Hand-over note after the visit: driverless pallet stacker

The customer builds automatic packing lines for factories. It wants a driverless pallet stacker to supply with each line, about 300 a year. The truck takes full pallets from the floor at the line's end and puts them in racks. It finds its way without wires or marks in the floor, and takes its orders over the plant's Wi-Fi.

- **Load:** 1,400 kg, centred 600 mm from the fork heels.
- **Pallet:** plastic, 1,100 x 1,100 x 148 mm, 15 kg empty, on three runners. The two openings are 375 mm wide and 121 mm high, open to the floor, either side of a 120 mm middle runner. The truck must know when a pallet is fully home, even an empty one.
- **Rack:** beam tops at 1,300 mm. The floor under them is free.
- **Room:** doors are 2,000 mm high. In a rack bay the truck itself may be 1,000 mm wide at most. It must turn on the spot within a radius of 1,300 mm.
- **Goods lift:** 2,500 kg for truck and load together.
- **Travel:** 1 m/s fully loaded on the level, and one 6 m ramp of 5 %, on which it must also hold.
- **Power:** 24 V, four hours' running between charges. The customer's docks press two power and two pilot contacts against the truck's side, centred 458 mm above the floor, at up to 100 A.
- **Surroundings:** dry halls with smooth floors, shared with people on foot. ISO 3691-4 applies.

We are a plate and welding shop with milling and turning. We can get only stock steel sections, and there will be no press dies or injection moulds for this truck.

## Design

Sizes are in mm. x runs toward the fork tips, with the fork heels at x = 5; z is height above the floor.

**1. Legs go under the forks**
- A counterbalanced truck would carry the load about 750 ahead of its front axle. With its own centre 600 behind that axle, it needs 1,400 x 750 / 600 = 1,750 kg just to balance. The total of 3,150 kg is too much for the lift.
- Legs outside an 1,100 pallet break the 1,000 width.
- So each pallet opening takes a leg with a fork nested over it. The leg fills z = 23 to 73 and the lowered fork's top is at 85, which leaves 36 under the pallet's deck.
- The load's centre is at x = 605 and the load wheels' pivot at 618, so the load's centre lies just inside the wheels.

**2. Legs and load wheels**
- Truck and load weigh about 2,130 kg, of which some 580 kg rests on the drive end. Each leg's wheels carry 7.6 kN.
- The legs are S355, 130 x 50. At the column, 7,600 x 648 / (130 x 50² / 6) = 91 MPa.
- One 80 mm roller a leg would carry 775 kg against its rating of 700. Two on a rocking bogie carry half each.

**3. A two-stage mast keeps the truck under the door**
- To lift a pallet off the beam, the forks need 1,300 + 121 + 30, about 1,450.
- A single-stage mast would end near 1,900. A lidar above it, with its roof, needs another 104 and leaves nothing under the door.
- Two stages with a 760 stroke, doubled by chains, lift the forks from 85 to 1,605. The lowered rails end at 1,285.
- Without a rolled mast section, the rails are channels of 110 x 46 x 12, milled from S690QL plate.
- At full lift the stage's rollers are 349 apart. The payload stands 798 ahead of the rams, and the chains' pull behind them takes 48 off that lever: 13.7 kN x 750 / 349 / 2 = 14.7 kN a roller, about 15.5 with the carriage. The rollers are rated 48 kN static.
- A roller of radius 42.8 on 29 of track gives 0.418 x √(15,500 x 210,000 / (29 x 42.8)) = 677 MPa. The inner rails' lips, of S355, bed in under that, so we pick rollers in steps of 0.3. How fast the lips then wear stays open: repeated rated lifts must show it before release, and lips that don't last need a harder steel.

**4. Two cylinders stand behind the rails**
- One central cylinder would stand where the drive unit swings.
- The chains double the load: 2 x (1,400 + 150) + 80 kg gives 31 kN. Two 40 mm bores need 124 bar for it before friction; the relief valve opens at 160.
- Each leaf chain carries 7.6 kN and breaks at 48.9.
- The valves hold the load, and each cylinder has a hose-burst valve.

**5. One wheel drives and steers**
- Two driven wheels steered by speed difference would drag the fixed load rollers sideways. A single wheel turning ±90° lets the truck pivot about its load wheels.
- Traction: rolling resistance of 2 % needs 2,130 x 9.81 x 0.02 x 0.115 = 48 N m. The 1.5 kW motor through 30:1 gives 130 N m continuously, at 1.2 m/s. The ramp needs 168 N m, within the 390 peak.
- Brake: 12 N m x 30 / 0.115 m = 3,130 N at the tyre, against about 1,050 N on the ramp.
- Steering: turning the tyre at rest needs about 0.6 x 5,700 N x 75 / 4 = 64 N m. The servo, a 40:1 reducer and an 18:88 gear pair give 200. At the 400 peak the reducer sees 82 N m of its 90.
- The slewing bearing's seat is in an 18 mm plate, milled by itself and shimmed level on the deck. The large weldment then needs no milled seat.

**6. Forks that feel the pallet**
- Each fork is a folded 6 mm S355 channel with two 12 x 45 ribs. At the heel block, 6,850 N x 568 / 29,000 mm³ = 134 MPa.
- A sprung plate across the carriage moves 9 and trips a switch after 3, at 17 N. An empty pallet resists with 15 x 9.81 x 0.2 = 29 N, so it works the switch.

**7. Seeing the way, and people**
- The lidar stands on a post above the covers. Two safety scanners cover the drive end's corners, with a contact edge on the bumper.
- Beyond the forks the safety controller has only the sensors in the fork tips, since a scanner does not fit there; the pallet camera serves the computer alone. With the forks leading, the safety controller therefore allows 0.3 m/s. That alone does not protect a person there: a safety-rated sensor must watch the whole path ahead of the forks, with or without a pallet. Where it can see past the load has to be worked out, and may cost height or width.
- It takes the torque off both drives and switches the brake, the seat valve that blocks lowering, and the main and pump contactors.

**8. Power, cables and hoses**
- A 24 V, 150 Ah battery stands on one side of the drive and the hydraulic pack on the other, which keeps the truck short.
- The motor's leads wind one and a half turns round the steering axis, so ±90° only tightens or loosens the coil.
- Carriage cables run over pulleys in two carriers with sprung ends, which follow the chains' stretch. Head cables run inside the post.
- The hoses may bend to R100; the tightest bend is R110.

**Making, at 300 a year**
- *Thick S355 (legs, wheel heads, heel blocks, mast and head ties):* flame cut. The bogie pockets are cut with 2 to spare all round and milled.
- *Plate, S235 and S355:* laser cut, folded where needed and welded. The holes for the sheave pins and the carriage rollers' dowels, which must line up, are reamed after welding.
- *Rails:* milled to channel from 50 plate of S690QL, which is warmed before welding and welded in small passes with low-hydrogen wire. The inner rails' tracks are milled after their lips are welded on, before the ties join them.
- *Bumper:* 28 x 2 tube with four bends in one plane.
- *Pins, stubs, sheaves, pulleys:* turned from 42CrMo4, C45, ground shaft and acetal. Steering gears are hobbed, their aluminium mount is milled from bar, and springs are wound.
- *Covers:* 3 mm ABS, vacuum formed and routed, with 1.2° draft on the sides.
- *Electrical panel:* laser-cut aluminium, with our own two-layer I/O board.
- *Bought:* motors, gearboxes, brake, bearings, wheels, castors, cylinders, power pack, chains, carriers, battery, controllers and sensors.

**Assembly**
1. Weld and coat chassis, bumper, mast stages, carriage and post.
2. Pin the bogies into the legs; fit side controls and charging contacts.
3. Build the slewing bearing on its plate, shim and pin the plate, then add gearbox, motor and steering gear. Fit castors and bumper from below.
4. Fit the power pack, electrical panel and post.
5. Bolt in the outer mast with its cylinders. Slide the carriage into the inner mast, lower both in, and fit the top rollers through notches in the outer rails.
6. Pin the chains, level the forks at the anchor nuts, hang the carriers, connect hoses and leads.
7. Fit the battery, prove the stop circuit, close the covers and test at rated load.

For service, the battery draws out by its grips once the covers are off. To change a load wheel, the bogie's pin is drawn and the bogie dropped out of its pocket; then two spring pins are punched from the wheel's axle. A thinner castor shim makes up for tyre wear.

**Check against the brief**
- *1,400 kg at 600:* to be tested. The rail roots are estimated at 330 MPa, and at 25 % overload they see 330 x 1.25 = 413. S355 yields at 335 in 50 plate, so the rails are of S690QL, which yields at 690. The tight place is then the corners of the notches over the legs, at 241: at overload they see 241 x 1.25 = 301, against the 345 at which their S355 yields. These sums are static: the fatigue life of roots and corners must still be worked out before release.
- *Pallet entry:* met, 85 in 121 high and 180 in 375 wide.
- *Pallet home, even empty:* to be tested; by calculation 17 N against 29, at a friction of 0.2.
- *Rack beam 1,300:* met; the pallet's underside reaches 1,484.
- *Door 2,000:* met, 1,822 with the mast lowered.
- *Width 1,000:* met, 884 over the stop buttons.
- *Turning radius 1,300:* met, about 1,150 to the contact edge.
- *Lift 2,500 kg:* met on an estimated 2,130; to be weighed.
- *1 m/s loaded:* met by calculation with the drive end leading; missed with the forks leading, at 0.3. On the level, routes therefore run drive end first, with a turn on the spot before each pallet or rack.
- *5 % ramp:* the torque and brake suffice. With the forks downhill the tyre carries only about 4.2 kN, so it needs a friction of 0.25 to hold and 0.35 to climb. To be tested; a wet ramp is the risk. The truck therefore keeps its forks uphill both ways, which loads the tyre instead, and climbs at 0.3 m/s.
- *Four hours:* to be tested. 3,600 Wh allows 900 W on average, and the electronics take 170 of it. Loaded travel at 1 m/s takes another 2,130 x 9.81 x 0.02 = 418 before losses. Lifts come on top, and the customer must say how many an hour.
- *24 V docks at 458:* met; the contacts are centred there and rated 100 A.
- *Wi-Fi, and no marks in the floor:* provided by radio and lidar; to be tested on site.
- *ISO 3691-4:* not yet met, since no safety-rated sensor watches the path ahead of the forks; to be tested with one, above all for travel with the forks leading. Stability with the load raised isn't shown either; to work it out we must ask the customer for the tallest load's height.
- *No press dies or injection moulds:* met.
- *300 a year:* not shown; the machine hours for 4 x 300 = 1,200 milled rails have to be worked out.
- *Stock sections:* met in size, with the supply of the rails' plate still to be checked. Common channel of that depth has walls thinner than 12, so the rails are milled from 50 plate. That leaves 50 - 46 = 4 to take off, but costs machine time. The rollers bend the flanges across the plate's thickness, where ordinary plate can split: the S690QL must be bought tested for strength in that direction, and whether a stockist has it must still be asked. If none has, the rails need thicker flanges, which cost weight and room in the mast.

The model that follows doesn't have the sensor ahead of the forks yet. That sensor holds up its release, and so does the rails' plate until a stockist confirms it. The sums for fatigue and stability and the wear test of the lips must also come first. The two driving rules must still be entered in the computer's route map, which must refuse a route that breaks them.

design.py (build123d, millimetres) builds the pieces and their assembly, and ends with product, the parts list, where each made piece names the folder of its shop programs. Its other words: bodies: what moves as one, the first standing still; joins: how the copies of a body hold; joints: a tree, each at 0 in the pose drawn; stops: copies that meet at the end of a range; couples: gears, screws, belts and cables; rolls: how it runs on the floor; springs: their two ends; cables: drawn only; order: each copy with the way it comes from, and how far; show: about six seconds of the product at work; along: threaded on before the wire is fixed; slings: cloth or cord fast to two bodies; carries: the load of its use; yearly: how many are made in a year; spec: the ratings, loads, sizes and flows of such a product; drives: what moves each axis; tools: tool points with their payload; unit: two parts of one bought reducer or screw. Part 1 of 6:

FILE: design.py
"""Slim driverless pallet stacker, 1400 kg. +x runs toward the fork tips; the charging pads are on -y ("near")."""

import functools
import math

from build123d import *


# ---- Lift
STROKE = 760  # of the cylinders; the forks go twice as far
RAISED = 130
FORK_LOW = 85  # top of the lowered forks
FORK_TOP = FORK_LOW + 2 * RAISED

# ---- Chassis
HALF, SIDE_T = 400, 6  # outer face and thickness of the side plates
SIDE_EDGE, SIDE_UPPER = -20, -114  # their edge toward the forks: below the shoulder, and above it on the near side
SIDE_LOW, SHOULDER, SIDE_TOP = 42, 745, 1245
SCAN_NOTCH = [(-215, SIDE_LOW), (-215, 146, 10), (-279, 152, 10), (-297, 222)]  # frees the corner scanner's view
LEG_Y, LEG_W, LEG_LOW, LEG_T, LEG_JOINT, LEG_END = 260, 130, 23, 50, 480, 750
RAMP_L, RAMP_ANGLE = 120, 6  # the leg's nose slopes down
LEG_TOP = LEG_LOW + LEG_T
POCKET_W, POCKET_L, POCKET_R, POCKET_STOCK = 95, 196, 11, 2  # for the load wheels; milled
WALL_Y, WALL_T = LEG_Y + LEG_W / 2, 10  # inner wall of each side column
COLUMN_W = HALF - SIDE_T - WALL_Y
COLUMN_BACK = -135  # face of the column above the shoulder
SEAT_T, LUG_T, MAST_SHIM_T = 25, 20, 3  # the mast stands on its foot; shims of 1 to 5 fill the gap between its lugs and the seats
SEAT_Z = SHOULDER - LUG_T - MAST_SHIM_T
MAST_BOLTS = [(-50, 358), (-112, 358)]
EYE_AT, EYE_BLOCK_T = (-175, 365), 20
BULK_T, BULK_R, BULK_X, BULK_UPPER, BULK_STEP, BULK_TOP = 8, 10, -222, -292, 835, 1262  # bulkhead, faces toward the mast
BAY_X = BULK_X - BULK_T  # wall of the drive bay
DECK_LOW, DECK_T = 275, 20
DECK_TOP = DECK_LOW + DECK_T
SKIRT_LOW, SKIRT_START = 222, -320
NOSE_X, NOSE_HALF, NOSE_R, SWEEP, CORNER_R = -462, 145, 300, 14, 75  # plan of the drive end
GUARD_X, GUARD_HALF, GUARD_T, GUARD_LOW, GUARD_TOP = -183, 128, 2, 90, 495  # over the drive unit's opening
DRIVE_WAY = 236  # width of the bulkhead's opening, where the drive unit swings
GUARD_SCREWS = [(s * (GUARD_HALF + 19), z) for s in (-1, 1) for z in (GUARD_LOW + 40, GUARD_TOP - 40)]
CROSS_BAR_X, CROSS_BAR_W, CROSS_BAR_T = -110, 100, 40  # thinner than the legs, so that its welds stay below the mast's foot
COLUMN_SCREW = (350, 1190)

# ---- Bumper and corner scanners
BUMPER_D, BUMPER_WALL, BUMPER_Z, BUMPER_R = 28, 2, 65, 110
BUMPER_Y, BUMPER_X, BUMPER_NOSE, BUMPER_END = 427, -482, 150, -30
SHELF_T, APRON_T, APRON_HALF = 6, 3, 215
SHELF_TOP = BUMPER_Z + SHELF_T / 2
BUMPER_POSTS, POST_D = [(x, s * y) for x, y in ((-434, 104), (-246, 368)) for s in (-1, 1)], 25
SCANNER_AT, SCANNER_SCREWS = (-384, 345), [(-15, 15), (15, -15)]
EDGE_HALF, EDGE_DEEP, EDGE_H, EDGE_WAY = 320, 25, 24, (-418, 228)  # sensing edge on the tube's front, and its lead's way through the deck

# ---- Covers
COVER_T, COVER_DRAFT, COVER_LEAN = 3, 1.2, 0.06  # draft on the sides and the top
COVER_LOW, COVER_SEAM, COVER_TOP, HOOD_CURVE = 297, 917, 1282, 1168
HOOD_SHIFT = COVER_LEAN * (COVER_SEAM - COVER_LOW)
HOOD_RADII, HOOD_TURN = (200, 62), 22  # the shoulder: a long arc, then a short one
COVER_EDGE = [(-310, COVER_LOW), (-310 + HOOD_SHIFT, COVER_SEAM), (-259, HOOD_CURVE)]
HOOD_EAR, HOOD_EAR_Z, HOOD_REAR, HOOD_GAP = -208, 1226, -296, 322
COVER_LAP = 27  # of the covers on the side plates
COVER_SCREWS = [(-324, 337), (-290, 857)]
HOOD_SCREWS = [(-286, 988), (-275, 1156)]
SCREEN_Z, SCREEN_SCREWS, SCREEN_PORT, VENT_D = 1065, (170, 110), 20, 8

# ---- Controls in the side plates
LAMP_AT, START_AT, STOP_AT, BUTTON_HOLE = (-165, 1163), (-237, 1076), (-227, 1031), 22.3
KEY_AT, CHARGER_AT = (-237, 1090), (-215, 950)  # key switch and socket for a hand charger, on the far side
CHARGE_AT, CHARGE_WINDOW, CHARGE_SCREWS = (-210, 458), (110, 82), (108, 126)
POWER_PADS, PILOT_PADS = [(0, -25), (0, 25)], [(-31, 0), (31, 0)]
SOCKET_AT, RATING_AT, RATING_SIZE, RATING_T = (-210, 291), (-78, 152), (106, 72), 0.5

# ---- Load wheels
BOGIE_X, WHEEL_STEP, LOAD_D, LOAD_W, HUB_D = 618, 52, 80, 70, 60
AXLE_D, ROCKER_T, SHIM_T, BEARING_OD, BEARING_W = 20, 8, 2, 47, 14  # bearings 6204
PIN_SCREW_Y, PIN_NECK, PIN_GROOVE = 56, 18, 7
PULLER_THREAD = 14  # M8 in the pin's head, to draw it
ROCKER_H, END_FLOAT, AXLE_PLAY, AXLE_PIN = 44, 0.1, 0.02, (4, 40)  # the axles slide through rockers and bearings, and spring pins lock them
SPACER_D, SPACER_BORE, SPACER_L = 25, 21, LOAD_W - 2 * BEARING_W  # between a wheel's inner rings
ROCKER_HALF = LOAD_W / 2 + SHIM_T + END_FLOAT + ROCKER_T

# ---- Drive unit
STEER_X, DRIVE_D, DRIVE_W, STEER_RANGE = -315, 230, 75, 90
SLEW_BORE, SLEW_OD, SLEW_H, SLEW_INNER_PCD, SLEW_OUTER_PCD, SLEW_SINK = 90, 210, 25, 112, 187, 3
# Bearing and steering gear stand on a plate that is milled by itself, and is shimmed level on the welded deck
DRIVE_PLATE_T, DRIVE_SHIM_T, DRIVE_PLATE_RELIEF = 18, 1, 5
DRIVE_SCREWS, DRIVE_PINS, DRIVE_PIN = [(-254, -102), (-412, -78), (-412, 78), (-355, 152), (-275, 152)], [(-385, -100), (STEER_X, 158)], (6, 30)
DRIVE_TOP = DECK_TOP + DRIVE_SHIM_T + DRIVE_PLATE_T
SLEW_Z, DECK_HOLE = DRIVE_TOP - SLEW_SINK, 165
MODULE, RING_TEETH, PINION_TEETH, BACKLASH = 2.5, 88, 18, 0.15
RING_Z, RING_H, RING_HUB, RING_HUB_D, RING_SINK, RING_SINK_D, MOTOR_PILOT = SLEW_Z + SLEW_H, 28, 4, 134, 9, 15, 60
PINION_Y, PINION_Z, PINION_W, PINION_H, PINION_BORE = MODULE * (RING_TEETH + PINION_TEETH) / 2, RING_Z + 3, 27, 41, 16
MOTOR_Z, MOTOR_H, MOTOR_PCD, BRAKE_H, BRAKE_PCD = RING_Z + RING_H, 200, 146, 48, 112
RELEASE_Z, RELEASE_D, RELEASE_L = 30, 8, 40  # the brake's release lever
SENSOR_Z, SENSOR_ANGLE, SENSOR_TIP, SENSOR_SEAT, SENSOR_END = MOTOR_H - 11, 174, 31, 62, 66  # the motor's speed sensor, from the motor's axis
MOUNT_L, MOUNT_W, MOUNT_H, MOUNT_TOP, MOUNT_LEG, MOUNT_R = 164, 68, 82, 12, 20, 5
MOUNT_SCREWS = [(a * (MOUNT_L - MOUNT_LEG) / 2, b * 22) for a in (-1, 1) for b in (-1, 1)]
MOUNT_DOWELS, DOWEL_D, DOWEL_L = [(a * (MOUNT_L - MOUNT_LEG) / 2, 0) for a in (-1, 1)], 6, 20  # they set the gears' centre distance
MOUNT_REAMED = DOWEL_L / 2 + 1
MOUNT_DOWEL_FIT, MOUNT_SLOT_L = DOWEL_D + 0.02, 8  # the mount slips over one dowel with a hole, and over the other with a slot that points at the first
REDUCER_Z, REDUCER_H, REDUCER_PILOT, SERVO_PCD = DRIVE_TOP + MOUNT_H, 92, 50, 70
STEER_STOP_R, STEER_STOP_ANGLE = 120, 106
AHEAD_R, AHEAD_L = 124, 50  # a switch through the deck sees the gearbox's lug while the wheel stands straight
WHEEL_PCD, HELICAL_RATIO, BEVEL_RATIO, BEVEL_Y, REDUCER_RATIO = 90, 4, 7.5, 62, 40
CASTOR_X, CASTOR_Y, CASTOR_D, CASTOR_TRAIL, CASTOR_TRAVEL, CASTOR_SCREWS = -322, 235, 100, 35, 12, (84, 84)
CASTOR_SQUARE, CASTOR_SHIM_T = 108, 3  # a thinner shim makes up for the drive tyre's wear
# The motor's leads wind round the steering axis like a clock spring: 600 free between two clamps, and a radius of 53 to 74 over the range
COIL_R, COIL_Z, COIL_RISE, RISER_R = 62, 691, 69, 82
LOOM = [(8, -19), (8, -10), (8, -1), (5, 7), (5, 13), (5, 19)]  # diameter and place in the band: three phases, speed sensor, brake, safety encoder
LOOM_OUT, LOOM_SCREW, LOOM_SEAT, LOOM_CLAMP_Z = BAY_X - STEER_X - COIL_R, 31, 19, 657
LOOM_END_Z = COIL_Z + COIL_RISE - LOOM[0][1]
LOOM_HOLES, LOOM_T, LOOM_HALF = [(0, LOOM_END_Z + s * LOOM_SCREW) for s in (-1, 1)], 4, 40

# ---- Mast; the inner stage is given as lowered
# Their tracks are left bare, and the rollers are picked in steps of 0.3 to run with 0.2 to 0.5 of play
RAIL_X, RAIL_DEEP, RAIL_FLANGE, RAIL_T, RAIL_ROOT = -110, 110, 46, 12, 4
RAIL_FRONT, RAIL_REAR = RAIL_X + RAIL_DEEP / 2, RAIL_X - RAIL_DEEP / 2
OUTER_Y, INNER_Y = 310, 261  # backs of the channels, spread for rollers wide enough to run on S355
FOOT_T, FOOT_SCREWS, FOOT_HOLE, FOOT_SOCKET = 12, [(-37, 240), (-37, 280)], 15, 20
FOOT_REAR, FOOT_FRONT, FOOT_HALF, FOOT_RELIEF = BULK_X + 3, SIDE_EDGE - 1, WALL_Y - 5, 8  # its lower edges are chamfered clear of the chassis' welds
FOOT_TOP = LEG_TOP + FOOT_T
OUTER_TOP, NOTCH_Z, INNER_LOW, INNER_TOP = 1275, 1115, 90, 1285
ROLLER_D, ROLLER_W, ROLLER_EDGE, STUB_D, STUB_COLLAR, STUB_L = 85.6, 33, 1, 35, 2, 32
ROLLER_NOSE = 3  # the rollers' leading edge is rounded clear of the rails' roots
ROLLER_WAY = OUTER_Y - RAIL_T - INNER_Y  # from the face that carries a stub to the web opposite
SHEAR_D, SHEAR_BORE, SHEAR_L, SHEAR_DEEP = 22, 18.5, 12, 7  # a hollow dowel round each stub's screw, clear of its head, carries the roller's load
ROLLER_WASHER_D, ROLLER_WASHER_T = 45, 6  # DIN 6340, hardened: on the carriage it bridges the dowel's hole
PAD_D, PAD_SHANK, PAD_DEEP, PAD_SHIM_T, PAD_PLAY = 32, 20, 3.5, 0.5, 0.3  # a shimmed pad in each stub's nose guides the stage sideways
TOP_ROLLER, LOW_ROLLER_Z, FOOT_WINDOW = (-93, 1227), 118, 62  # when lowered, the low rollers dip into windows in the foot
LIP_X, LIP_T, LIP_W, LIP_LOW = -136, 15, ROLLER_WAY - 2, 195
STIFFENER_DEEP, STIFFENER_T, STIFFENER_TOP = 50, 30, 1230  # behind each outer rail: the top roller then tilts only 0.003 rad more than the lip it runs on
RAIL_SCREW, RAIL_TAPPED = (RAIL_DEEP / 2 - RAIL_T / 2, INNER_Y - RAIL_FLANGE / 2), 12  # in the top of each inner rail, from its middle plane
TIE_Z, TIE_T, TIE_FRONT, TIE_REAR = 943, 40, -221, -275  # cross tie of the outer stage
GUSSET_L, GUSSET_H, GUSSET_T = 95, 85, 16  # under each arm of the tie
TIE_TOP = TIE_Z + TIE_T
HEAD_TIE_Z, HEAD_TIE_T, HEAD_TIE_W = 1238, 35, 56
LIMIT_Y, LIMIT_Z, LIMIT_D, LIMIT_L, LIMIT_GAP, LIMIT_EARLY = -218, TIE_Z + TIE_T / 2, 18, 65, 4, 15  # it sees the low tie before the stroke ends
LOW_TIE_H, LOW_TIE_T, LOW_TIE_HALF, LOW_TIE_TOP = 100, 12, 236, LIMIT_Z - STROKE + LIMIT_EARLY
LIMIT_TIP = RAIL_REAR - LOW_TIE_T - LIMIT_GAP
RAM_X, RAM_Y, BORE, RAM_D, BARREL_D = RAIL_REAR - HEAD_TIE_W / 2, 260, 40, 25, 48
BARREL_EAR_X, EAR_SHIM_T, HOSE_X, PORT_Y, PORT_Z = -246, 2, -197, 216, 140
SHEAVE_Z, SHEAVE_R, SHEAVE_W, CHAIN_Y, CARRIER_Y = 1180, 48, 27, 190, 142  # radius to the chain's pins
HANGER_T = 20
HANGER_Y, OUTER_HANGER_Y = CHAIN_Y - SHEAVE_W / 2 - 0.5 - HANGER_T, CHAIN_Y + SHEAVE_W / 2 + 0.5  # one on each side of the sheave
CHAIN_PITCH, CHAIN_H, CHAIN_W, CHAIN_PLATE, CHAIN_PIN, CHAIN_LINKS, END_LINKS = 15.875, 15.1, 20.3, 2.4, 5.95, 75, 7  # leaf chain LH1034, ISO 4347
CARRIER_PITCH, CARRIER_H, CARRIER_W, CARRIER_PIN = 20, 13, 18, 12
STRAND_FRONT, STRAND_REAR, ANCHOR_RISE = RAM_X + SHEAVE_R, RAM_X - SHEAVE_R, 70
TENSION_T, GUIDE_X, GUIDE_Y, GUIDE_D, GUIDE_L, GUIDE_BUSH = 10, STRAND_FRONT + 23, 16, 8, 40, (12, 25)  # each carrier's front end rides on a sprung plate
TENSION_TRAVEL = GUIDE_L - 1.6 - GUIDE_BUSH[1]  # the chain stretches 4 under load; its anchors take up wear

# ---- Carriage, measured from the top of the forks
HEEL, BACK_T, BACK_HALF, BACK_TOP, BACK_R = 5, 20, 395, 397, 55
BACK_X = HEEL - BACK_T
FORK_L, FORK_W, FORK_H, FORK_T, FORK_R = 1150, 180, 60, 6, 9
HEEL_T, HEEL_HALF, HEEL_TOP = 32, 115, 130  # a solid block joins each fork to the carriage plate
LEG_WAY_R = 6  # corners of the notch over each leg
RIB_T, RIB_H, RIB_L, TIP_FLOOR_L, TIP_FLOOR_T = 12, 45, 910, 200, 3
CONDUIT_D, CONDUIT_WALL, CONDUIT_Y, CONDUIT_FROM, CONDUIT_L = 8, 1, 74, 90, 850  # keeps the tip sensors' lead off the leg
RIB_Y = FORK_W / 2 - FORK_T - RIB_T / 2
TIP_SENSORS = [(-30, -58), (-40, 5)]  # from the tip and the middle of the fork
CHEEK_T, CHEEK_LOW, CHEEK_TOP, CHEEK_REAR, CARRIAGE_ROLLERS = 20, 10, 483, RAIL_X - 23, (50, 405)
CHEEK_Y = INNER_Y - RAIL_T - ROLLER_WAY - CHEEK_T
TOP_BAR, TOP_BAR_AT = (20, 2 * CHEEK_Y, 60), (-80, 330)
ANCHOR_BAR_Z, ANCHOR_BAR_T = 90, 20
END_STOP, OVERRUN = (10, 10, 30), 12  # on the inner rails: with slack chains the anchor bar meets them before the rollers run out
END_STOP_Z = FORK_LOW + STROKE + ANCHOR_BAR_Z + ANCHOR_BAR_T + OVERRUN
FLAP_X, FLAP_T, FLAP_TOP = 46, 4, 402  # the sprung plate that the pallet presses
FLAP_TRAVEL = FLAP_X - HEEL - HEEL_T
FLAP_PINS, FLAP_PIN_D = [(s * y, z) for y, z in ((190, 375), (368, 76)) for s in (-1, 1)], 12  # fixed to the plate
BUSH_D, BUSH_L, BUSH_FLANGE, BUSH_FLANGE_T, BUSH_PCD, BUSH_TAPPED, FLAP_WAY = 21, 30, 42, 6, 32, 12, 20  # the pins run back through ball bushes into the carriage plate
JUNCTION_Z, JUNCTION_SCREWS, EYE_CAMERA_Z, CAMERA_SCREWS = 200, 136, -30, 84
FLAP_SWITCH = (55, 30)  # low, where an empty pallet's deck pushes the plate

# ---- Sensor post and head
POST_W, POST_DEEP, POST_T, POST_R, POST_LOW, POST_TOP = 100, 50, 6, 9, 1145, 1637
POST_X = BULK_UPPER + POST_DEEP / 2
POST_SCREWS, POST_PORT_Z, POST_PORT, ARM_PORT = [(y, z) for y in (-33, 33) for z in (1164, 1242)], 1205, 40, 10
SLEEVE_D = 14  # welded through the post, the sleeves carry its screws' pull
HEAD_T, HEAD_HALF, HEAD_BACK, HEAD_FRONT, HEAD_TOP, HEAD_BEVEL = 3, 70, -225, -396, 1718, 34
HEAD_SCREWS = [(-305, 1651), (-262, 1651)]
HEAD_SHIM_T, TRAY_H, TRAY_LIP, TRAY_LIP_ANGLE = 1, 26, 16, 30  # the head drops over the tray's leaning lips with play, which shims fill at the screws
TRAY_HALF = HEAD_HALF - HEAD_T - HEAD_SHIM_T
ROOF_TOP, ROOF_FRONT, ROOF_HALF, ROOF_T = 1822, -380, 75, 5
ROOF_SCREWS = [(y, z) for y in (-37, 37) for z in (1684, 1704)]
LIDAR_X, LIDAR_PCD, ROUTER_X, ROUTER_SCREWS = -336, 40, -345, 92
ARM_Z, FRONT_ARM_Z, ARM_SLOPE, ARM_L, FRONT_ARM_L, ARM_HALF = 1607, 1600, 10, 172, 105, 18
ARM_X = POST_X - 5  # the side arms stand clear of the rising chains
ARM_DEEP, ARM_ROOT_T, ARM_SCREWS, LAMP_FOOT, LAMP_REACH = 46, 6, [(0, -14), (0, -36)], 14, 56
AERIAL_U, AERIAL_RISE, AERIAL_SCREWS = 76, 40, [(-14, 0), (14, 0)]
POST_CAMERA_Z, POST_CAMERA_SCREWS = 1536, 68

# ---- Electrics and hydraulics
PANEL_GAP, PANEL_T, PANEL_HALF, PANEL_LOW, PANEL_TOP = 15, 6, 290, 860, 1254
PANEL_X = BULK_UPPER - BULK_T - PANEL_GAP - PANEL_T  # the face that carries the units
PANEL_SCREWS = [(s * y, z) for s in (-1, 1) for y, z in ((169, 962), (131, 1162), (131, 1240))]
GROMMETS = [(-80, 1012), (80, 1012), (0, POST_PORT_Z)]
GROUND_SCREWS = [(120, 1053), (120, 1107)]
UNIT_EAR, PLUG_D, PLUG_L = 7, 12, 10
UNITS = {  # y, z, width, height, depth
    "Main fuse": (-230, 925, 90, 84, 40),
    "Charge contactor": (-132, 925, 48, 70, 50),
    "Main contactor": (-55, 925, 48, 70, 50),
    "Traction controller": (73, 920, 150, 110, 52),
    "Steering drive": (225, 920, 72, 100, 36),
    "Safety controller": (-195, 1105, 110, 90, 48),
    "Computer": (-15, 1112, 160, 106, 50),
    "Safety converter": (-205, 1228, 90, 40, 48),
    "Converter": (205, 1228, 90, 40, 48),
    "Sounder": (78, 1226, 50, 44, 28),
}
SOCKETS = {  # below and above each unit, evenly spaced toward the far side; each takes one lead
    "Main fuse": (("Charge minus", "Battery plus", "Battery minus", "Pump minus", "Traction minus"), ("Safety rail", "Service rail", "Key input", "Steering", "Drives", "Charge")),
    "Charge contactor": (("Pad",), ("Wake", "Fuse", "Pilot")),
    "Main contactor": (("Traction", "Pump"), ("Fuse", "Coil")),
    "Traction controller": (("Plus", "Minus", "U", "V", "W", "Sensor"), ("Key input", "CAN in", "Motor speed", "Torque off", "CAN out")),
    "Steering drive": (("Motor", "Encoder", "Supply"), ("CAN in", "Torque off", "CAN out")),
    "Safety controller": (("Near stop", "Start", "Near scanner", "Far scanner", "Main contactor", "Computer"), ("Pendant", "Supply")),
    "Computer": (("Safety", "Pallet camera", "Battery", "Drives", "Screen"), ("Lidar", "Radio", "Obstacle camera", "Board", "Supply")),
    "Safety converter": (("Inlet", "Outlet"), ()),
    "Converter": (("Computer", "Board", "Inlet"), ()),
    "Sounder": (("Board",), ()),
}
SAFETY_PLUGS = {  # on the safety controller's face, from its middle
    name: (26 * (k % 4) - 39, 28 * (k // 4) - 28)
    for k, name in enumerate(("Ahead", "Edge", "Height", "Forks", "Brake", "Encoder", "Motor speed", "Traction off", "Seat valve", "Pump contactor", "Steering off", "Far stop"))
}
BOARD_AT, BOARD_SIZE, BOARD_HOLES, BOARD_T, BOARD_R, STANDOFF = (207, 1105), (110, 90), (100, 80), 1.6, 3, 10
BOARD_PLUGS = {  # from the board's middle
    **{name: (36 - 18 * k, 33) for k, name in enumerate(("Supply", "CAN", "Near projector", "Front projector", "Far projector"))},
    **{name: (36 - 18 * k, -33) for k, name in enumerate(("Limit", "Screen", "Lidar", "Lamp", "Sounder"))},
}
BATTERY_Y, BATTERY_W, BATTERY_DEEP, BATTERY_H = -233, 226, 150, 515
BATTERY_SCREWS, BATTERY_FOOT_SCREWS = [(-107, 730), (-107, 780)], [(-393, -230), (-393, -160)]
PACK_X, PACK_Y, PACK_Z, PACK_EAR_T, TEE_AT = -305, 245, 570, 8, (218, 520)
PACK_SCREWS = [(PACK_Y + y, PACK_Z + z) for y in (-68, 68) for z in (-50, 0)]  # driven from the cover's side
HOSE_CLAMPS, CLAMP_SCREW, CLAMP_SEAT = [(y, TEE_AT[1]) for y in (-90, 100)], 18, 17
HOSE_D, HOSE_BEND, HOSE_BOW, FERRULE_L = 13, 110, 40, 40  # EN 853 1SN DN6, 225 bar: it bends to R100 at the least, and shortens up to 4 % under pressure
CLAMP_HOLES = [(y, z + CLAMP_SCREW) for y, z in HOSE_CLAMPS]
SCANNER_WAYS = [(-300, -368), (-300, 368)]
DECK_WAYS, DECK_WAY_D = [*SCANNER_WAYS, EDGE_WAY], 20
HEIGHT_ENCODER_X, HEIGHT_ENCODER_SCREWS = -110, 76

# ---- Pallet
PALLET, PALLET_X, PALLET_H, PALLET_DECK, RUNNER_H = 1100, 70, 148, 27, 42

PITCH = {3: 0.5, 4: 0.7, 5: 0.8, 6: 1, 8: 1.25, 10: 1.5, 12: 1.75, 16: 2}
CLEAR = {3: 3.4, 4: 4.5, 5: 5.5, 6: 6.6, 8: 9, 10: 11, 12: 13.5, 16: 17.5}
CLINCH = {5: (6.4, 8.7, 2), 6: (8.7, 11, 4)}  # self-clinching nuts: hole, body and its height
LEAD_IN = 0.5  # chamfer at the mouth of a fit
EDGE_BREAK = 0.4  # on the cut edges of plate that a hand can meet; a drawing note, left off the solids
SUNK_HEAD = {3: 6.72, 4: 8.96, 10: 22.4, 12: 26.9, 16: 31}
SUNK_RIM = {16: 0.5}  # a DIN 7991 head has a rim, and lies flush in a countersink to DIN 74 B
SIDES = (-1, 1)
X, Y, Z = Vector(1, 0, 0), Vector(0, 1, 0), Vector(0, 0, 1)
CUT = Mode.SUBTRACT


# ======== Drawing helpers
def tan(degrees):
    return math.tan(math.radians(degrees))


def polar(r, degrees):
    return r * math.cos(math.radians(degrees)), r * math.sin(math.radians(degrees))


def circle_of(pcd, count, start=0):
    return [polar(pcd / 2, start + k * 360 / count) for k in range(count)]


def corners(w, h, at=(0, 0), r=0):
    return [(at[0] + a * w / 2, at[1] + b * h / 2, *([r] if r else [])) for a, b in ((-1, -1), (1, -1), (1, 1), (-1, 1))]


def mirrored(half):
    """The points, then their mirror images about the first axis, in the reverse order."""
    return [*half, *((p[0], -p[1], *p[2:]) for p in reversed(half))]


def both_sides(points):
    return [(x, s * y) for s in SIDES for x, y in points]


def rounding(before, at, after, r):
    """Start, middle and end of the arc of radius r in a corner."""
    a, b = (before - at).normalized(), (after - at).normalized()
    half = math.radians(a.get_angle(b)) / 2
    return at + a * (r / math.tan(half)), at + (a + b).normalized() * (r / math.sin(half) - r), at + b * (r / math.tan(half))


def edges_through(points, closed):
    spots = [Vector(*p[:2]) for p in points]
    turns = [rounding(spots[k - 1], s, spots[(k + 1) % len(spots)], p[2]) if len(p) > 2 and p[2] else (s, None, s) for k, (s, p) in enumerate(zip(spots, points))]
    edges = []
    for k, (start, middle, end) in enumerate(turns):
        if middle is not None:
            edges.append(Edge.make_three_point_arc(start, middle, end))
        following = turns[(k + 1) % len(turns)][0]
        if (closed or k < len(turns) - 1) and (following - end).length > 1e-6:
            edges.append(Edge.make_line(end, following))
    return edges


def outline(points):
    """A face inside the points; a third number rounds that corner."""
    return Face(Wire(edges_through(points, True)))


def shifted(points, by):
    """An open line moved to its left, with concentric corners."""
    spots, out = [Vector(*p[:2]) for p in points], []
    for k, p in enumerate(points):
        a = (spots[max(k, 1)] - spots[max(k, 1) - 1]).normalized()
        b = (spots[k + 1] - spots[k]).normalized() if k + 1 < len(spots) else a
        spot = spots[k] + Z.cross(a + b) * (by / (1 + a.dot(b)))
        out.append((spot.X, spot.Y, *([p[2] - math.copysign(1, a.cross(b).Z) * by] if len(p) > 2 else [])))
    return out


def strip(points, t):
    """Section of bent sheet: it lies t thick to the left of the line."""
    return outline([*points, *reversed(shifted(points, t))])


def prism(face, low, high, plane=Plane.XY, mode=Mode.ADD):
    """Extrudes a face, or an outline's points, between two heights above a plane."""
    face = outline(face) if isinstance(face, list) else face
    extrude(plane.offset(low) * face, amount=high - low, dir=plane.z_dir, mode=mode)


def block(x, y, z, r=0, mode=Mode.ADD):
    prism(corners(abs(x[1] - x[0]), abs(y[1] - y[0]), (sum(x) / 2, sum(y) / 2), r), min(z), max(z), mode=mode)


def rounds(d, spots, low, high, plane=Plane.XY, mode=Mode.ADD):
    add([Solid.make_cylinder(d / 2, abs(high - low), Plane(plane.from_local_coords((u, v, min(low, high))), z_dir=plane.z_dir)) for u, v in spots], mode=mode)


def disc(d, low, high, plane=Plane.XY, mode=Mode.ADD):
    rounds(d, [(0, 0)], low, high, plane, mode)


def holes(d, spots, low, high, plane=Plane.XY):
    rounds(d, spots, low, high, plane, CUT)


def blind_threads(m, spots, face, depth, plane=Plane.XY):
    """Tapped to depth (negative: against the plane's normal), drilled three pitches further."""
    holes(m, spots, face, face + depth, plane)
    holes(round(m - PITCH[m] + 0.01, 1), spots, face + depth, face + depth + math.copysign(3 * PITCH[m], depth), plane)


def sunk_holes(m, spots, face, back, plane=Plane.XY):
    holes(CLEAR[m], spots, face, back, plane)
    way = plane.z_dir * math.copysign(1, back - face)
    add([Solid.make_cone(SUNK_HEAD[m] / 2, m / 2, (SUNK_HEAD[m] - m) / 2, Plane(plane.from_local_coords((u, v, face)), z_dir=way)) for u, v in spots], mode=CUT)


def lead_ins(d, spots, face, back, plane=Plane.XY):
    """Chamfers the mouths of bores that run from face toward back."""
    way = plane.z_dir * math.copysign(1, back - face)
    add([Solid.make_cone(d / 2 + LEAD_IN, d / 2, LEAD_IN, Plane(plane.from_local_coords((u, v, face)), z_dir=way)) for u, v in spots], mode=CUT)


def fitted_holes(d, spots, low, high, plane=Plane.XY):
    holes(d, spots, low, high, plane)
    lead_ins(d, spots, low, high, plane)
    lead_ins(d, spots, high, low, plane)


def pilot(d, length):
    """A spigot under z = 0, with its lead-in."""
    turned([(0, 0), (d / 2, 0), (d / 2, LEAD_IN - length), (d / 2 - LEAD_IN, -length), (0, -length)])


def turned(profile, plane=Plane.XY, mode=Mode.ADD):
    """Revolves (radius, height) points about the plane's normal."""
    revolve(plane * (Plane.XZ * outline(profile)), Axis(plane.origin, plane.z_dir), mode=mode)


def hexagon(flats, low, high, plane=Plane.XY, mode=Mode.ADD):
    prism(circle_of(flats / math.cos(math.pi / 6), 6), low, high, plane, mode)


def plate(points, t, *drilled):
    """A flat piece with through holes, given as (diameter, places)."""
    with BuildPart() as flat:
        prism(points, 0, t)
        for d, spots in drilled:
            holes(d, spots, 0, t)
    return flat.part


def ring(outer, bore, height):
    with BuildPart() as part:
        disc(outer, 0, height)
        disc(bore, 0, height, mode=CUT)
    return part.part


def gear_face(teeth):
    """Involute spur gear of 20 degrees, with a tooth on +x."""
    pitch = MODULE * teeth / 2
    base, root, tip = pitch * math.cos(math.radians(20)), pitch - 1.25 * MODULE, pitch + MODULE
    involute = lambda r: math.degrees(math.tan(a := math.acos(min(base / r, 1))) - a)
    half = lambda r: 90 / teeth - math.degrees(BACKLASH / 2 / pitch) + involute(pitch) - involute(r)
    start, edges = max(base, root), []
    radii = [start + (tip - start) * f for f in (0, 0.08, 0.25, 0.5, 0.75, 1)]
    for k in range(teeth):
        at, step = k * 360 / teeth, 360 / teeth
        for s in SIDES:
            edges.append(Edge.make_spline([Vector(*polar(r, at + s * half(r))) for r in radii]))
            if root < base:
                edges.append(Edge.make_line(polar(root, at + s * half(base)), polar(base, at + s * half(base))))
        edges.append(Edge.make_three_point_arc(polar(tip, at - half(tip)), polar(tip, at), polar(tip, at + half(tip))))
        edges.append(Edge.make_three_point_arc(polar(root, at + half(start)), polar(root, at + step / 2), polar(root, at + step - half(start))))
    return Face(Wire(edges))


SIDEWAYS = Plane.XZ  # (x, z), with -y as its height
ENDWAYS = Plane.YZ  # (y, z), with x as its height


def nose(rear, shift=0, draft=0):
    """Plan of the drive end, from the far side round to the near side."""
    corner = NOSE_X + shift + (HALF - NOSE_HALF) * tan(SWEEP)
    flat = corner + CORNER_R * tan(45 - SWEEP / 2)
    half = [(rear, HALF + (rear - flat) * tan(draft)), (corner, HALF + (corner - flat) * tan(draft), CORNER_R), (NOSE_X + shift, NOSE_HALF, NOSE_R)]
    return mirrored(half)


# ======== Chassis
def side_plate_holes():
    return (BUTTON_HOLE, [STOP_AT]), (6, COVER_SCREWS + HOOD_SCREWS)


def side_plate_outline(upper):
    (low, _), (seam, _), (curve, _) = COVER_EDGE
    lap = [(SKIRT_START, SKIRT_LOW), (SKIRT_START, COVER_LOW), (low - COVER_LAP, COVER_LOW), (seam - COVER_LAP, COVER_SEAM), (seam - COVER_LAP + 2, HOOD_CURVE)]
    shoulder = [(curve + 2, HOOD_CURVE), (curve + 3, 1194, 30), (HOOD_EAR + 2, HOOD_EAR_Z - 2), (HOOD_EAR + 2, SIDE_TOP)]
    mast_side = [(upper, SIDE_TOP, 5), (upper, SHOULDER, 45), (SIDE_EDGE, SHOULDER, 3), (SIDE_EDGE, SIDE_LOW, 3)]
    return [*SCAN_NOTCH, *lap, *shoulder, *mast_side]


def make_far_side_plate():
    return plate(side_plate_outline(COLUMN_BACK), SIDE_T, *side_plate_holes(), (BUTTON_HOLE, [KEY_AT, CHARGER_AT]))


def make_near_side_plate():
    with BuildPart() as side:
        add(plate(side_plate_outline(SIDE_UPPER), SIDE_T, *side_plate_holes()))
        holes(BUTTON_HOLE, [LAMP_AT, START_AT, SOCKET_AT], 0, SIDE_T)
        prism(corners(*CHARGE_WINDOW, CHARGE_AT, 14), 0, SIDE_T, mode=CUT)
        holes(CLEAR[5], corners(*CHARGE_SCREWS, CHARGE_AT), 0, SIDE_T)
    return side.part


LEG_HOLES = [(x, y - LEG_Y) for x, y in FOOT_SCREWS]
LEG_TAPPED, POST_TAPPED, TIE_TAPPED = 27, 24, {10: 22, 6: 14, LIMIT_D: 32}


def make_leg():
    with BuildPart() as leg:
        block((BAY_X, LEG_JOINT), (-LEG_W / 2, LEG_W / 2), (0, LEG_T))
        blind_threads(12, LEG_HOLES, LEG_T, -LEG_TAPPED)
    return leg.part


def pocket(inset=0):
    """The bogie's pocket, or a line inside it."""
    side, end = POCKET_W / 2, BOGIE_X + POCKET_L / 2
    half = [(BOGIE_X - POCKET_L / 2, -side, POCKET_R), (end - 20, -side, 20), (end, -LOAD_W / 2 - 2, POCKET_R)]
    loop = mirrored(half)
    return shifted([loop[-1], *loop, loop[0]], inset)[1:-1]


WHEEL_HEAD_PLAN = mirrored([(LEG_JOINT, LEG_W / 2), (LEG_END - 43, LEG_W / 2, 20), (LEG_END, LEG_W / 2 - 40, 20)])


def wheel_head_blank():
    with BuildPart() as blank:
        prism(WHEEL_HEAD_PLAN, 0, LEG_T)
        prism(pocket(POCKET_STOCK), 0, LEG_T, mode=CUT)
    return blank.part


def make_wheel_head():
    half, pin_z = LEG_W / 2, LOAD_D / 2 - LEG_LOW
    with BuildPart() as head:
        add(wheel_head_blank())
        prism(pocket(), 0, LEG_T, mode=CUT)
        prism([(LEG_END - RAMP_L, LEG_T), (LEG_END, LEG_T), (LEG_END, LEG_T - RAMP_L * tan(RAMP_ANGLE))], -half, half, SIDEWAYS, CUT)
        fitted_holes(AXLE_D, [(BOGIE_X, pin_z)], -half, half, SIDEWAYS)
        holes(6, both_sides([(BOGIE_X, PIN_SCREW_Y)]), pin_z, LEG_T)
    return head.part


def make_cross_bar():
    with BuildPart() as bar:
        Box(CROSS_BAR_W, 2 * LEG_Y - LEG_W, CROSS_BAR_T)
    return bar.part


def make_column_wall():
    front, upper, seat, rear = SIDE_EDGE - WALL_T, COLUMN_BACK - WALL_T, SEAT_Z - SEAT_T, BULK_UPPER - BULK_T
    top, step = SIDE_TOP - EYE_BLOCK_T, BULK_STEP - 2 * BULK_R
    return plate([(BAY_X, SIDE_LOW), (front, SIDE_LOW), (front, seat), (upper, seat), (upper, top), (rear, top), (rear, step), (BAY_X, step, 5)], WALL_T)


def flat_bar(x, y, z):
    with BuildPart() as bar:
        Box(x, y, z)
    return bar.part


def make_lower_column_face():
    return plate(corners(COLUMN_W, SEAT_Z - SEAT_T - SIDE_LOW), WALL_T)


COLUMN_MIDDLE, UPPER_FACE_Z = WALL_Y + COLUMN_W / 2, (SEAT_Z + SIDE_TOP - EYE_BLOCK_T) / 2
COLUMN_HOLE = (COLUMN_SCREW[0] - COLUMN_MIDDLE, COLUMN_SCREW[1] - UPPER_FACE_Z)


def make_upper_column_face():
    return plate(corners(COLUMN_W, SIDE_TOP - EYE_BLOCK_T - SEAT_Z), WALL_T, (6, [COLUMN_HOLE]))


def column_block(rear, front, t, m, spots):
    """A thick plate across a column; the same piece serves both sides, turned over."""
    return plate([(rear, WALL_Y), (front, WALL_Y), (front, HALF - SIDE_T), (rear, HALF - SIDE_T)], t, (m, spots))


def make_mast_seat():
    return column_block(COLUMN_BACK - WALL_T, SIDE_EDGE, SEAT_T, 16, MAST_BOLTS)


def make_lifting_block():
    return column_block(HOOD_EAR + 4, COLUMN_BACK + 10, EYE_BLOCK_T, 12, [EYE_AT])


def make_bulkhead():
    section = [(BULK_X, LEG_TOP), (BULK_X, BULK_STEP, BULK_R + BULK_T), (BULK_UPPER, BULK_STEP, BULK_R), (BULK_UPPER, BULK_TOP)]
    lower, upper = (BAY_X, BULK_X), (BULK_UPPER - BULK_T, BULK_UPPER)
    with BuildPart() as wall:
        prism(strip(section, BULK_T), -WALL_Y, WALL_Y, SIDEWAYS)
        prism(corners(DRIVE_WAY, 2 * (MOTOR_Z + 15), r=20), *lower, ENDWAYS, CUT)
        prism(corners(80, 2 * (GUARD_TOP - 10), r=30), *lower, ENDWAYS, CUT)  # a driver reaches the slewing bearing's screws
        for s in SIDES:  # under the hood's shoulders
            prism([(s * WALL_Y, SIDE_TOP - EYE_BLOCK_T), (s * WALL_Y, BULK_TOP), (s * 290, BULK_TOP)], *upper, ENDWAYS, CUT)
        holes(44, [TEE_AT], *lower, ENDWAYS)
        holes(8, BATTERY_SCREWS + PACK_SCREWS, *lower, ENDWAYS)
        holes(5, LOOM_HOLES, *lower, ENDWAYS)
        holes(6, GUARD_SCREWS + CLAMP_HOLES, *lower, ENDWAYS)
        holes(8, POST_SCREWS, *upper, ENDWAYS)
        holes(CLEAR[8], PANEL_SCREWS, *upper, ENDWAYS)
        holes(CLEAR[5], GROUND_SCREWS, *upper, ENDWAYS)
        holes(30, GROMMETS, *upper, ENDWAYS)
    return wall.part


def make_drive_guard():
    t, foot = GUARD_T, BULK_X + GUARD_T
    hat = mirrored([(foot, -GUARD_HALF - 30), (foot, -GUARD_HALF, t), (GUARD_X, -GUARD_HALF, 2 * t)])
    with BuildPart() as guard:
        prism(strip(hat, t), GUARD_LOW, GUARD_TOP)
        holes(CLEAR[6], GUARD_SCREWS, BULK_X, foot, ENDWAYS)
    return guard.part


def make_guard_lid():
    return plate(mirrored([(BULK_X + 1, GUARD_HALF), (GUARD_X, GUARD_HALF, 2 * GUARD_T)]), GUARD_T)


def about_steering(spots, y=0):
    return [(STEER_X + u, y + v) for u, v in spots]


CASTOR_HOLES = [p for s in SIDES for p in corners(*CASTOR_SCREWS, (CASTOR_X, s * CASTOR_Y))]
SLEWING_HOLES, MOUNT_HOLES = about_steering(circle_of(SLEW_OUTER_PCD, 12, 15)), about_steering(MOUNT_SCREWS, PINION_Y)
STEER_STOPS = about_steering([polar(STEER_STOP_R, 180 + s * STEER_STOP_ANGLE) for s in SIDES])
DOWEL_HOLES, AHEAD_AT = about_steering(MOUNT_DOWELS, PINION_Y), (STEER_X - AHEAD_R, 0)


def make_deck():
    with BuildPart() as deck:
        prism(shifted(nose(BAY_X), SIDE_T), 0, DECK_T)
        prism(corners(2 * (GUARD_X - GUARD_T - 2 - BAY_X), DRIVE_WAY - 1, (BAY_X, 0), 4), 0, DECK_T)  # the tongue shuts the guard off from below
        holes(DECK_HOLE, [(STEER_X, 0)], 0, DECK_T)
        holes(DRIVE_PIN[0], DRIVE_PINS, 0, DECK_T)
        holes(8, BATTERY_FOOT_SCREWS, 0, DECK_T)
        holes(10, STEER_STOPS + CASTOR_HOLES + DRIVE_SCREWS, 0, DECK_T)
        holes(12, [AHEAD_AT], 0, DECK_T)  # M12 x 1
        holes(CLEAR[10], BUMPER_POSTS, 0, DECK_T)
        holes(DECK_WAY_D, DECK_WAYS, 0, DECK_T)
    return deck.part


DRIVE_PLATE_EDGE, RELIEF_Y = STEER_X + MOUNT_L / 2, (94, 170)  # under the steering mount the plate comes close to the bulkhead


def drive_plate_blank():
    clear, nose_x, front, (neck, far), near = BAY_X - 11, STEER_X + SLEW_OD / 2 + 8, STEER_X - SLEW_OD / 2 - 6, RELIEF_Y, BATTERY_Y + BATTERY_W / 2 + 4
    mount = [(DRIVE_PLATE_EDGE, neck + 6), (DRIVE_PLATE_EDGE, far), (-400, far, 5), (-400, 114, 10)]
    shape = [(front, -88, 10), (-398, near, 10), (clear, near, 8), (clear, -92, 5), (nose_x, -38, 40), (nose_x, 38, 40), (clear, 92, 2), *mount, (front, 88, 10)]
    return plate(shape, DRIVE_PLATE_T, (DECK_HOLE, [(STEER_X, 0)]))


def make_drive_plate():
    t, edge, relief = DRIVE_PLATE_T, DRIVE_PLATE_EDGE, DRIVE_PLATE_RELIEF
    with BuildPart() as seat:
        add(drive_plate_blank())
        prism([(edge, 0), (edge, relief), (edge - relief, 0)], -RELIEF_Y[1], -RELIEF_Y[0], SIDEWAYS, CUT)  # clears the deck's weld
        holes(SLEW_OD, [(STEER_X, 0)], t - SLEW_SINK, t)  # pilot of the slewing bearing
        lead_ins(SLEW_OD, [(STEER_X, 0)], t, 0)
        holes(DOWEL_D, DOWEL_HOLES, t - DOWEL_L / 2, t)
        holes(DOWEL_D - 0.3, DOWEL_HOLES, t - DOWEL_L / 2 - 3, t)
        lead_ins(DOWEL_D, DOWEL_HOLES, t, 0)
        holes(8, SLEWING_HOLES + MOUNT_HOLES, 0, t)
        holes(CLEAR[10], DRIVE_SCREWS, 0, t)
        holes(DRIVE_PIN[0], DRIVE_PINS, 0, t)
    return seat.part


def make_castor_shim():
    return plate(corners(CASTOR_SQUARE, CASTOR_SQUARE, r=10), CASTOR_SHIM_T, (CLEAR[10], corners(*CASTOR_SCREWS)))


def make_skirt():
    with BuildPart() as skirt:
        prism(strip(nose(SKIRT_START), SIDE_T), 0, DECK_TOP - SKIRT_LOW)
    return skirt.part


def make_rating_plate():
    return plate(corners(*RATING_SIZE, r=4), RATING_T)


# ======== Bumper
BUMPER_LINE = mirrored([(BUMPER_END, BUMPER_Y), (BUMPER_X + (BUMPER_Y - BUMPER_NOSE) * tan(SWEEP), BUMPER_Y, BUMPER_R), (BUMPER_X, BUMPER_NOSE, BUMPER_R)])
SCANNER_HOLES = [(SCANNER_AT[0] + u, s * SCANNER_AT[1] + v) for s in SIDES for u, v in SCANNER_SCREWS]

def make_bumper_tube():
    with BuildPart() as tube:
        with BuildSketch(Plane((*BUMPER_LINE[0], 0), x_dir=Z, z_dir=-X)):
            Circle(BUMPER_D / 2)
            Circle(BUMPER_D / 2 - BUMPER_WALL, mode=CUT)
        sweep(path=Wire(edges_through(BUMPER_LINE, False)))
    return tube.part


def bumper_x(y):
    return BUMPER_X + (y - BUMPER_NOSE) * tan(SWEEP)


def make_safety_edge():
    """A hollow rubber profile with its contact strip; its saddle is bonded to the tube."""
    line = mirrored([(bumper_x(EDGE_HALF), EDGE_HALF), BUMPER_LINE[2]])
    path, half, out = Wire(edges_through(line, False)), EDGE_H / 2, BUMPER_D / 2 + EDGE_DEEP
    with BuildPart() as edge:
        with BuildSketch(Plane(path @ 0, x_dir=(path % 0).cross(Z), z_dir=path % 0)):
            add(outline(mirrored([(0, half), (out, half, half - 2)])))
            Circle(BUMPER_D / 2, mode=CUT)
            with Locations((out - half + 1, 0)):
                Circle(half - 4, mode=CUT)
        sweep(path=path)
    return edge.part


def make_tube_plug():
    with BuildPart() as plug:
        turned([(0, -14), (11, -14), (12.04, -12), (12.04, 0), (14, 0), (14, 5, 3), (0, 5)])
    return plug.part


def make_bumper_shelf():
    inside = mirrored([(0, HALF + 1), (SCAN_NOTCH[0][0] - 3, HALF + 1, 3), (SCAN_NOTCH[0][0] - 3, 345, 5), (CASTOR_X + 20, 327), (CASTOR_X - 60, CASTOR_Y)])
    with BuildPart() as shelf:
        prism(shifted(BUMPER_LINE, BUMPER_D / 2 + 0.05), 0, SHELF_T)
        prism(inside, 0, SHELF_T, mode=CUT)
        holes(184, both_sides([(CASTOR_X, CASTOR_Y)]), 0, SHELF_T)  # the castors and the drive unit swing here
        holes(280, [(STEER_X, 0)], 0, SHELF_T)
        holes(CLEAR[4], SCANNER_HOLES, 0, SHELF_T)
    return shelf.part


def make_bumper_post():
    length = DECK_LOW - SHELF_TOP
    with BuildPart() as post:
        disc(POST_D, 0, length)
        blind_threads(10, [(0, 0)], length, -POST_TAPPED)
    return post.part


APRON_LINE, APRON_H = mirrored([(NOSE_X + (APRON_HALF - NOSE_HALF) * tan(SWEEP), APRON_HALF), (NOSE_X, NOSE_HALF, 2 * APRON_T)]), SKIRT_LOW - 3 - SHELF_TOP


def make_apron():
    with BuildPart() as apron:  # guards the drive wheel
        prism(strip(APRON_LINE, APRON_T), 0, APRON_H)
    return apron.part


# ======== Covers
def cover_body(wall, low, high, rear=-150):
    """The leaning front cover as a solid, wall outside its inner face."""
    plan = outline(shifted(nose(rear, COVER_LEAN * (low - COVER_LOW), COVER_DRAFT), -wall))
    return Solid.extrude(Pos(0, 0, low) * plan, Vector(COVER_LEAN, 0, 1) * (high - low))


@functools.cache
def hood_body(wall, low=COVER_SEAM - 40, rear=-150):
    """The hood as a solid: one shoulder profile carried round the plan, the top rising by the draft."""
    long, short = (r - COVER_T + wall for r in HOOD_RADII)
    centre = Vector(HOOD_RADII[0] - COVER_T, HOOD_CURVE)
    second = centre + Vector(*polar(long - short, 180 - HOOD_TURN))
    on = lambda c, r, angle: c + Vector(*polar(r, 180 - angle))
    crown = on(second, short, 90)
    arcs = [Edge.make_three_point_arc(*(on(centre, long, HOOD_TURN * f) for f in (0, 0.5, 1))), Edge.make_three_point_arc(*(on(second, short, a) for a in (HOOD_TURN, 55, 90)))]
    profile = Wire([Edge.make_line((-wall, low), (-wall, HOOD_CURVE)), *arcs])
    path = Wire(edges_through(nose(rear, HOOD_SHIFT, COVER_DRAFT), False))
    start = Plane(path @ 0, x_dir=Z.cross(path % 0), z_dir=path % 0)
    band = Solid.sweep(start * Face(Wire([*profile.edges(), Edge.make_line(crown, (crown.X, low)), Edge.make_line((crown.X, low), (-wall, low))])), path)
    core = Solid.extrude(Pos(0, 0, low) * outline(shifted(nose(rear, HOOD_SHIFT, COVER_DRAFT), crown.X)), Z * (crown.Y - low))
    rise = Matrix([[1, 0, 0, 0], [0, 1, 0, 0], [tan(COVER_DRAFT), 0, 1, -tan(COVER_DRAFT) * HOOD_REAR], [0, 0, 0, 1]])
    return band.fuse(core).solid().transform_geometry(rise)


HOOD_EDGE = [*COVER_EDGE[1:], (COVER_EDGE[2][0] + 1, 1196), (HOOD_EAR, HOOD_EAR_Z)]
SCREEN_X = NOSE_X + HOOD_SHIFT - COVER_T
SCREEN_HOLES = corners(*SCREEN_SCREWS, (0, SCREEN_Z))
HOOD_VENTS, COVER_VENTS = ([(y, z) for y in range(-60, 61, 20) for z in rows] for rows in ((945, 965), (400, 420, 780, 800)))


def cover_seat(x, z):
    """How far outside the side plate the head of a cover screw bears."""
    flat = NOSE_X + COVER_LEAN * (min(z, COVER_SEAM) - COVER_LOW) + (HALF - NOSE_HALF) * tan(SWEEP) + CORNER_R * tan(45 - SWEEP / 2)
    return COVER_T + (x + 5 - flat) * tan(COVER_DRAFT)


def make_front_cover():
    (x0, z0), (x1, z1) = COVER_EDGE[:2]
    with BuildPart() as cover:
        add(cover_body(COVER_T, COVER_LOW, COVER_SEAM - 2))
        add(cover_body(0, COVER_LOW - 5, COVER_SEAM, -100), mode=CUT)
        prism([(x0, z0), (x1, z1), (0, z1), (0, z0)], -500, 500, SIDEWAYS, CUT)
        holes(CLEAR[6], COVER_SCREWS, -500, 500, SIDEWAYS)
        holes(VENT_D, COVER_VENTS, NOSE_X - 10, SCREEN_X + 10, ENDWAYS)
    return cover.part


def make_hood():
    with BuildPart() as hood:
        add(hood_body(COVER_T))
        add(hood_body(0, COVER_SEAM - 50, -100), mode=CUT)
        prism([(-500, 800), (-500, COVER_SEAM), *HOOD_EDGE, (HOOD_EAR, 1300), (0, 1300), (0, 800)], -500, 500, SIDEWAYS, CUT)
        block((HOOD_REAR, 0), (-HOOD_GAP, HOOD_GAP), (HOOD_EAR_Z, 1300), mode=CUT)
        holes(CLEAR[6], HOOD_SCREWS, -500, 500, SIDEWAYS)
        for d, spots in ((CLEAR[4], SCREEN_HOLES), (SCREEN_PORT, [(0, SCREEN_Z)]), (VENT_D, HOOD_VENTS)):
            holes(d, spots, SCREEN_X - 1, SCREEN_X + 10, ENDWAYS)
    return hood.part


# ======== Load wheels
def rocker_blank():
    with BuildPart() as blank:
        with BuildSketch():
            SlotCenterToCenter(2 * WHEEL_STEP, ROCKER_H)
        extrude(amount=ROCKER_T)
    return blank.part


ROCKER_BORES = [(k * WHEEL_STEP, 0) for k in (-1, 0, 1)]
ROCKER_PIN_HOLES, AXLE_PIN_HOLES = [(s * WHEEL_STEP, ROCKER_T / 2) for s in SIDES], [(0, s * (ROCKER_HALF - ROCKER_T / 2)) for s in SIDES]


def make_rocker():
    with BuildPart() as rocker:
        add(rocker_blank())
        fitted_holes(AXLE_D, ROCKER_BORES, 0, ROCKER_T)
        holes(AXLE_PIN[0], ROCKER_PIN_HOLES, -ROCKER_H / 2, ROCKER_H / 2, SIDEWAYS)
    return rocker.part


def revolved(profile):
    with BuildPart() as part:
        turned(profile)
    return part.part


def load_axle_end():
    """Its lead-in; the axle is g6 throughout, since the bearings' inner rings stand still under the load."""
    r = (AXLE_D - AXLE_PLAY) / 2
    return [(r - 1, ROCKER_HALF), (r, ROCKER_HALF - 1)]


def make_load_axle():
    with BuildPart() as axle:
        turned(mirrored([(0, ROCKER_HALF), *load_axle_end()]))
        holes(AXLE_PIN[0], AXLE_PIN_HOLES, -AXLE_D / 2, AXLE_D / 2, SIDEWAYS)
    return axle.part


def make_wheel_spacer():
    return ring(SPACER_D, SPACER_BORE, SPACER_L)


def rocker_pin_profile():
    r, half = AXLE_D / 2 - 0.03, LEG_W / 2
    return [(r - 0.5, -half), (r, 1 - half), (r, half), (13, half), (13, half + 3)]


def make_rocker_pin():
    profile = rocker_pin_profile()
    with BuildPart() as pin:
        turned([(0, profile[0][1]), *profile, (0, profile[-1][1])])
        for s in SIDES:  # for the set screws
            turned(corners(AXLE_D - PIN_NECK, PIN_GROOVE, (AXLE_D / 2, s * PIN_SCREW_Y)), mode=CUT)
        blind_threads(8, [(0, 0)], profile[-1][1], -PULLER_THREAD)
    return pin.part


# ======== Steering
def make_steering_ring():
    with BuildPart() as gear:
        prism(gear_face(RING_TEETH), RING_HUB, RING_H)
        disc(RING_HUB_D, 0, RING_HUB)
        pilot(SLEW_BORE - 0.05, RING_HUB)  # in the bearing's inner ring
        disc(MOTOR_PILOT, -RING_HUB, RING_H, mode=CUT)
        lead_ins(MOTOR_PILOT, [(0, 0)], RING_H, 0)
        holes(CLEAR[8], circle_of(SLEW_INNER_PCD, 12), 0, RING_H)
        holes(RING_SINK_D, circle_of(SLEW_INNER_PCD, 12), RING_H - RING_SINK, RING_H)
        holes(8, circle_of(MOTOR_PCD, 4, 45), 0, RING_H)
    return gear.part


KEY_W, KEY_TO, PINION_SCREW_Z, PINION_HUB = 5, 10.3, 34, 36  # DIN 6885 key 5 x 5
KEYWAY_W = KEY_W + 0.06  # D10, the standard's sliding fit; the set screw bears on the key


def make_steering_pinion():
    with BuildPart() as pinion:
        prism(gear_face(PINION_TEETH), 0, PINION_W)
        disc(PINION_HUB, PINION_W, PINION_H)
        disc(PINION_BORE, 0, PINION_H, mode=CUT)
        lead_ins(PINION_BORE, [(0, 0)], PINION_H, 0)
        block((0, KEY_TO), (-KEYWAY_W / 2, KEYWAY_W / 2), (0, PINION_H), mode=CUT)
        holes(5, [(0, PINION_SCREW_Z)], 0, 20, ENDWAYS)
    return pinion.part
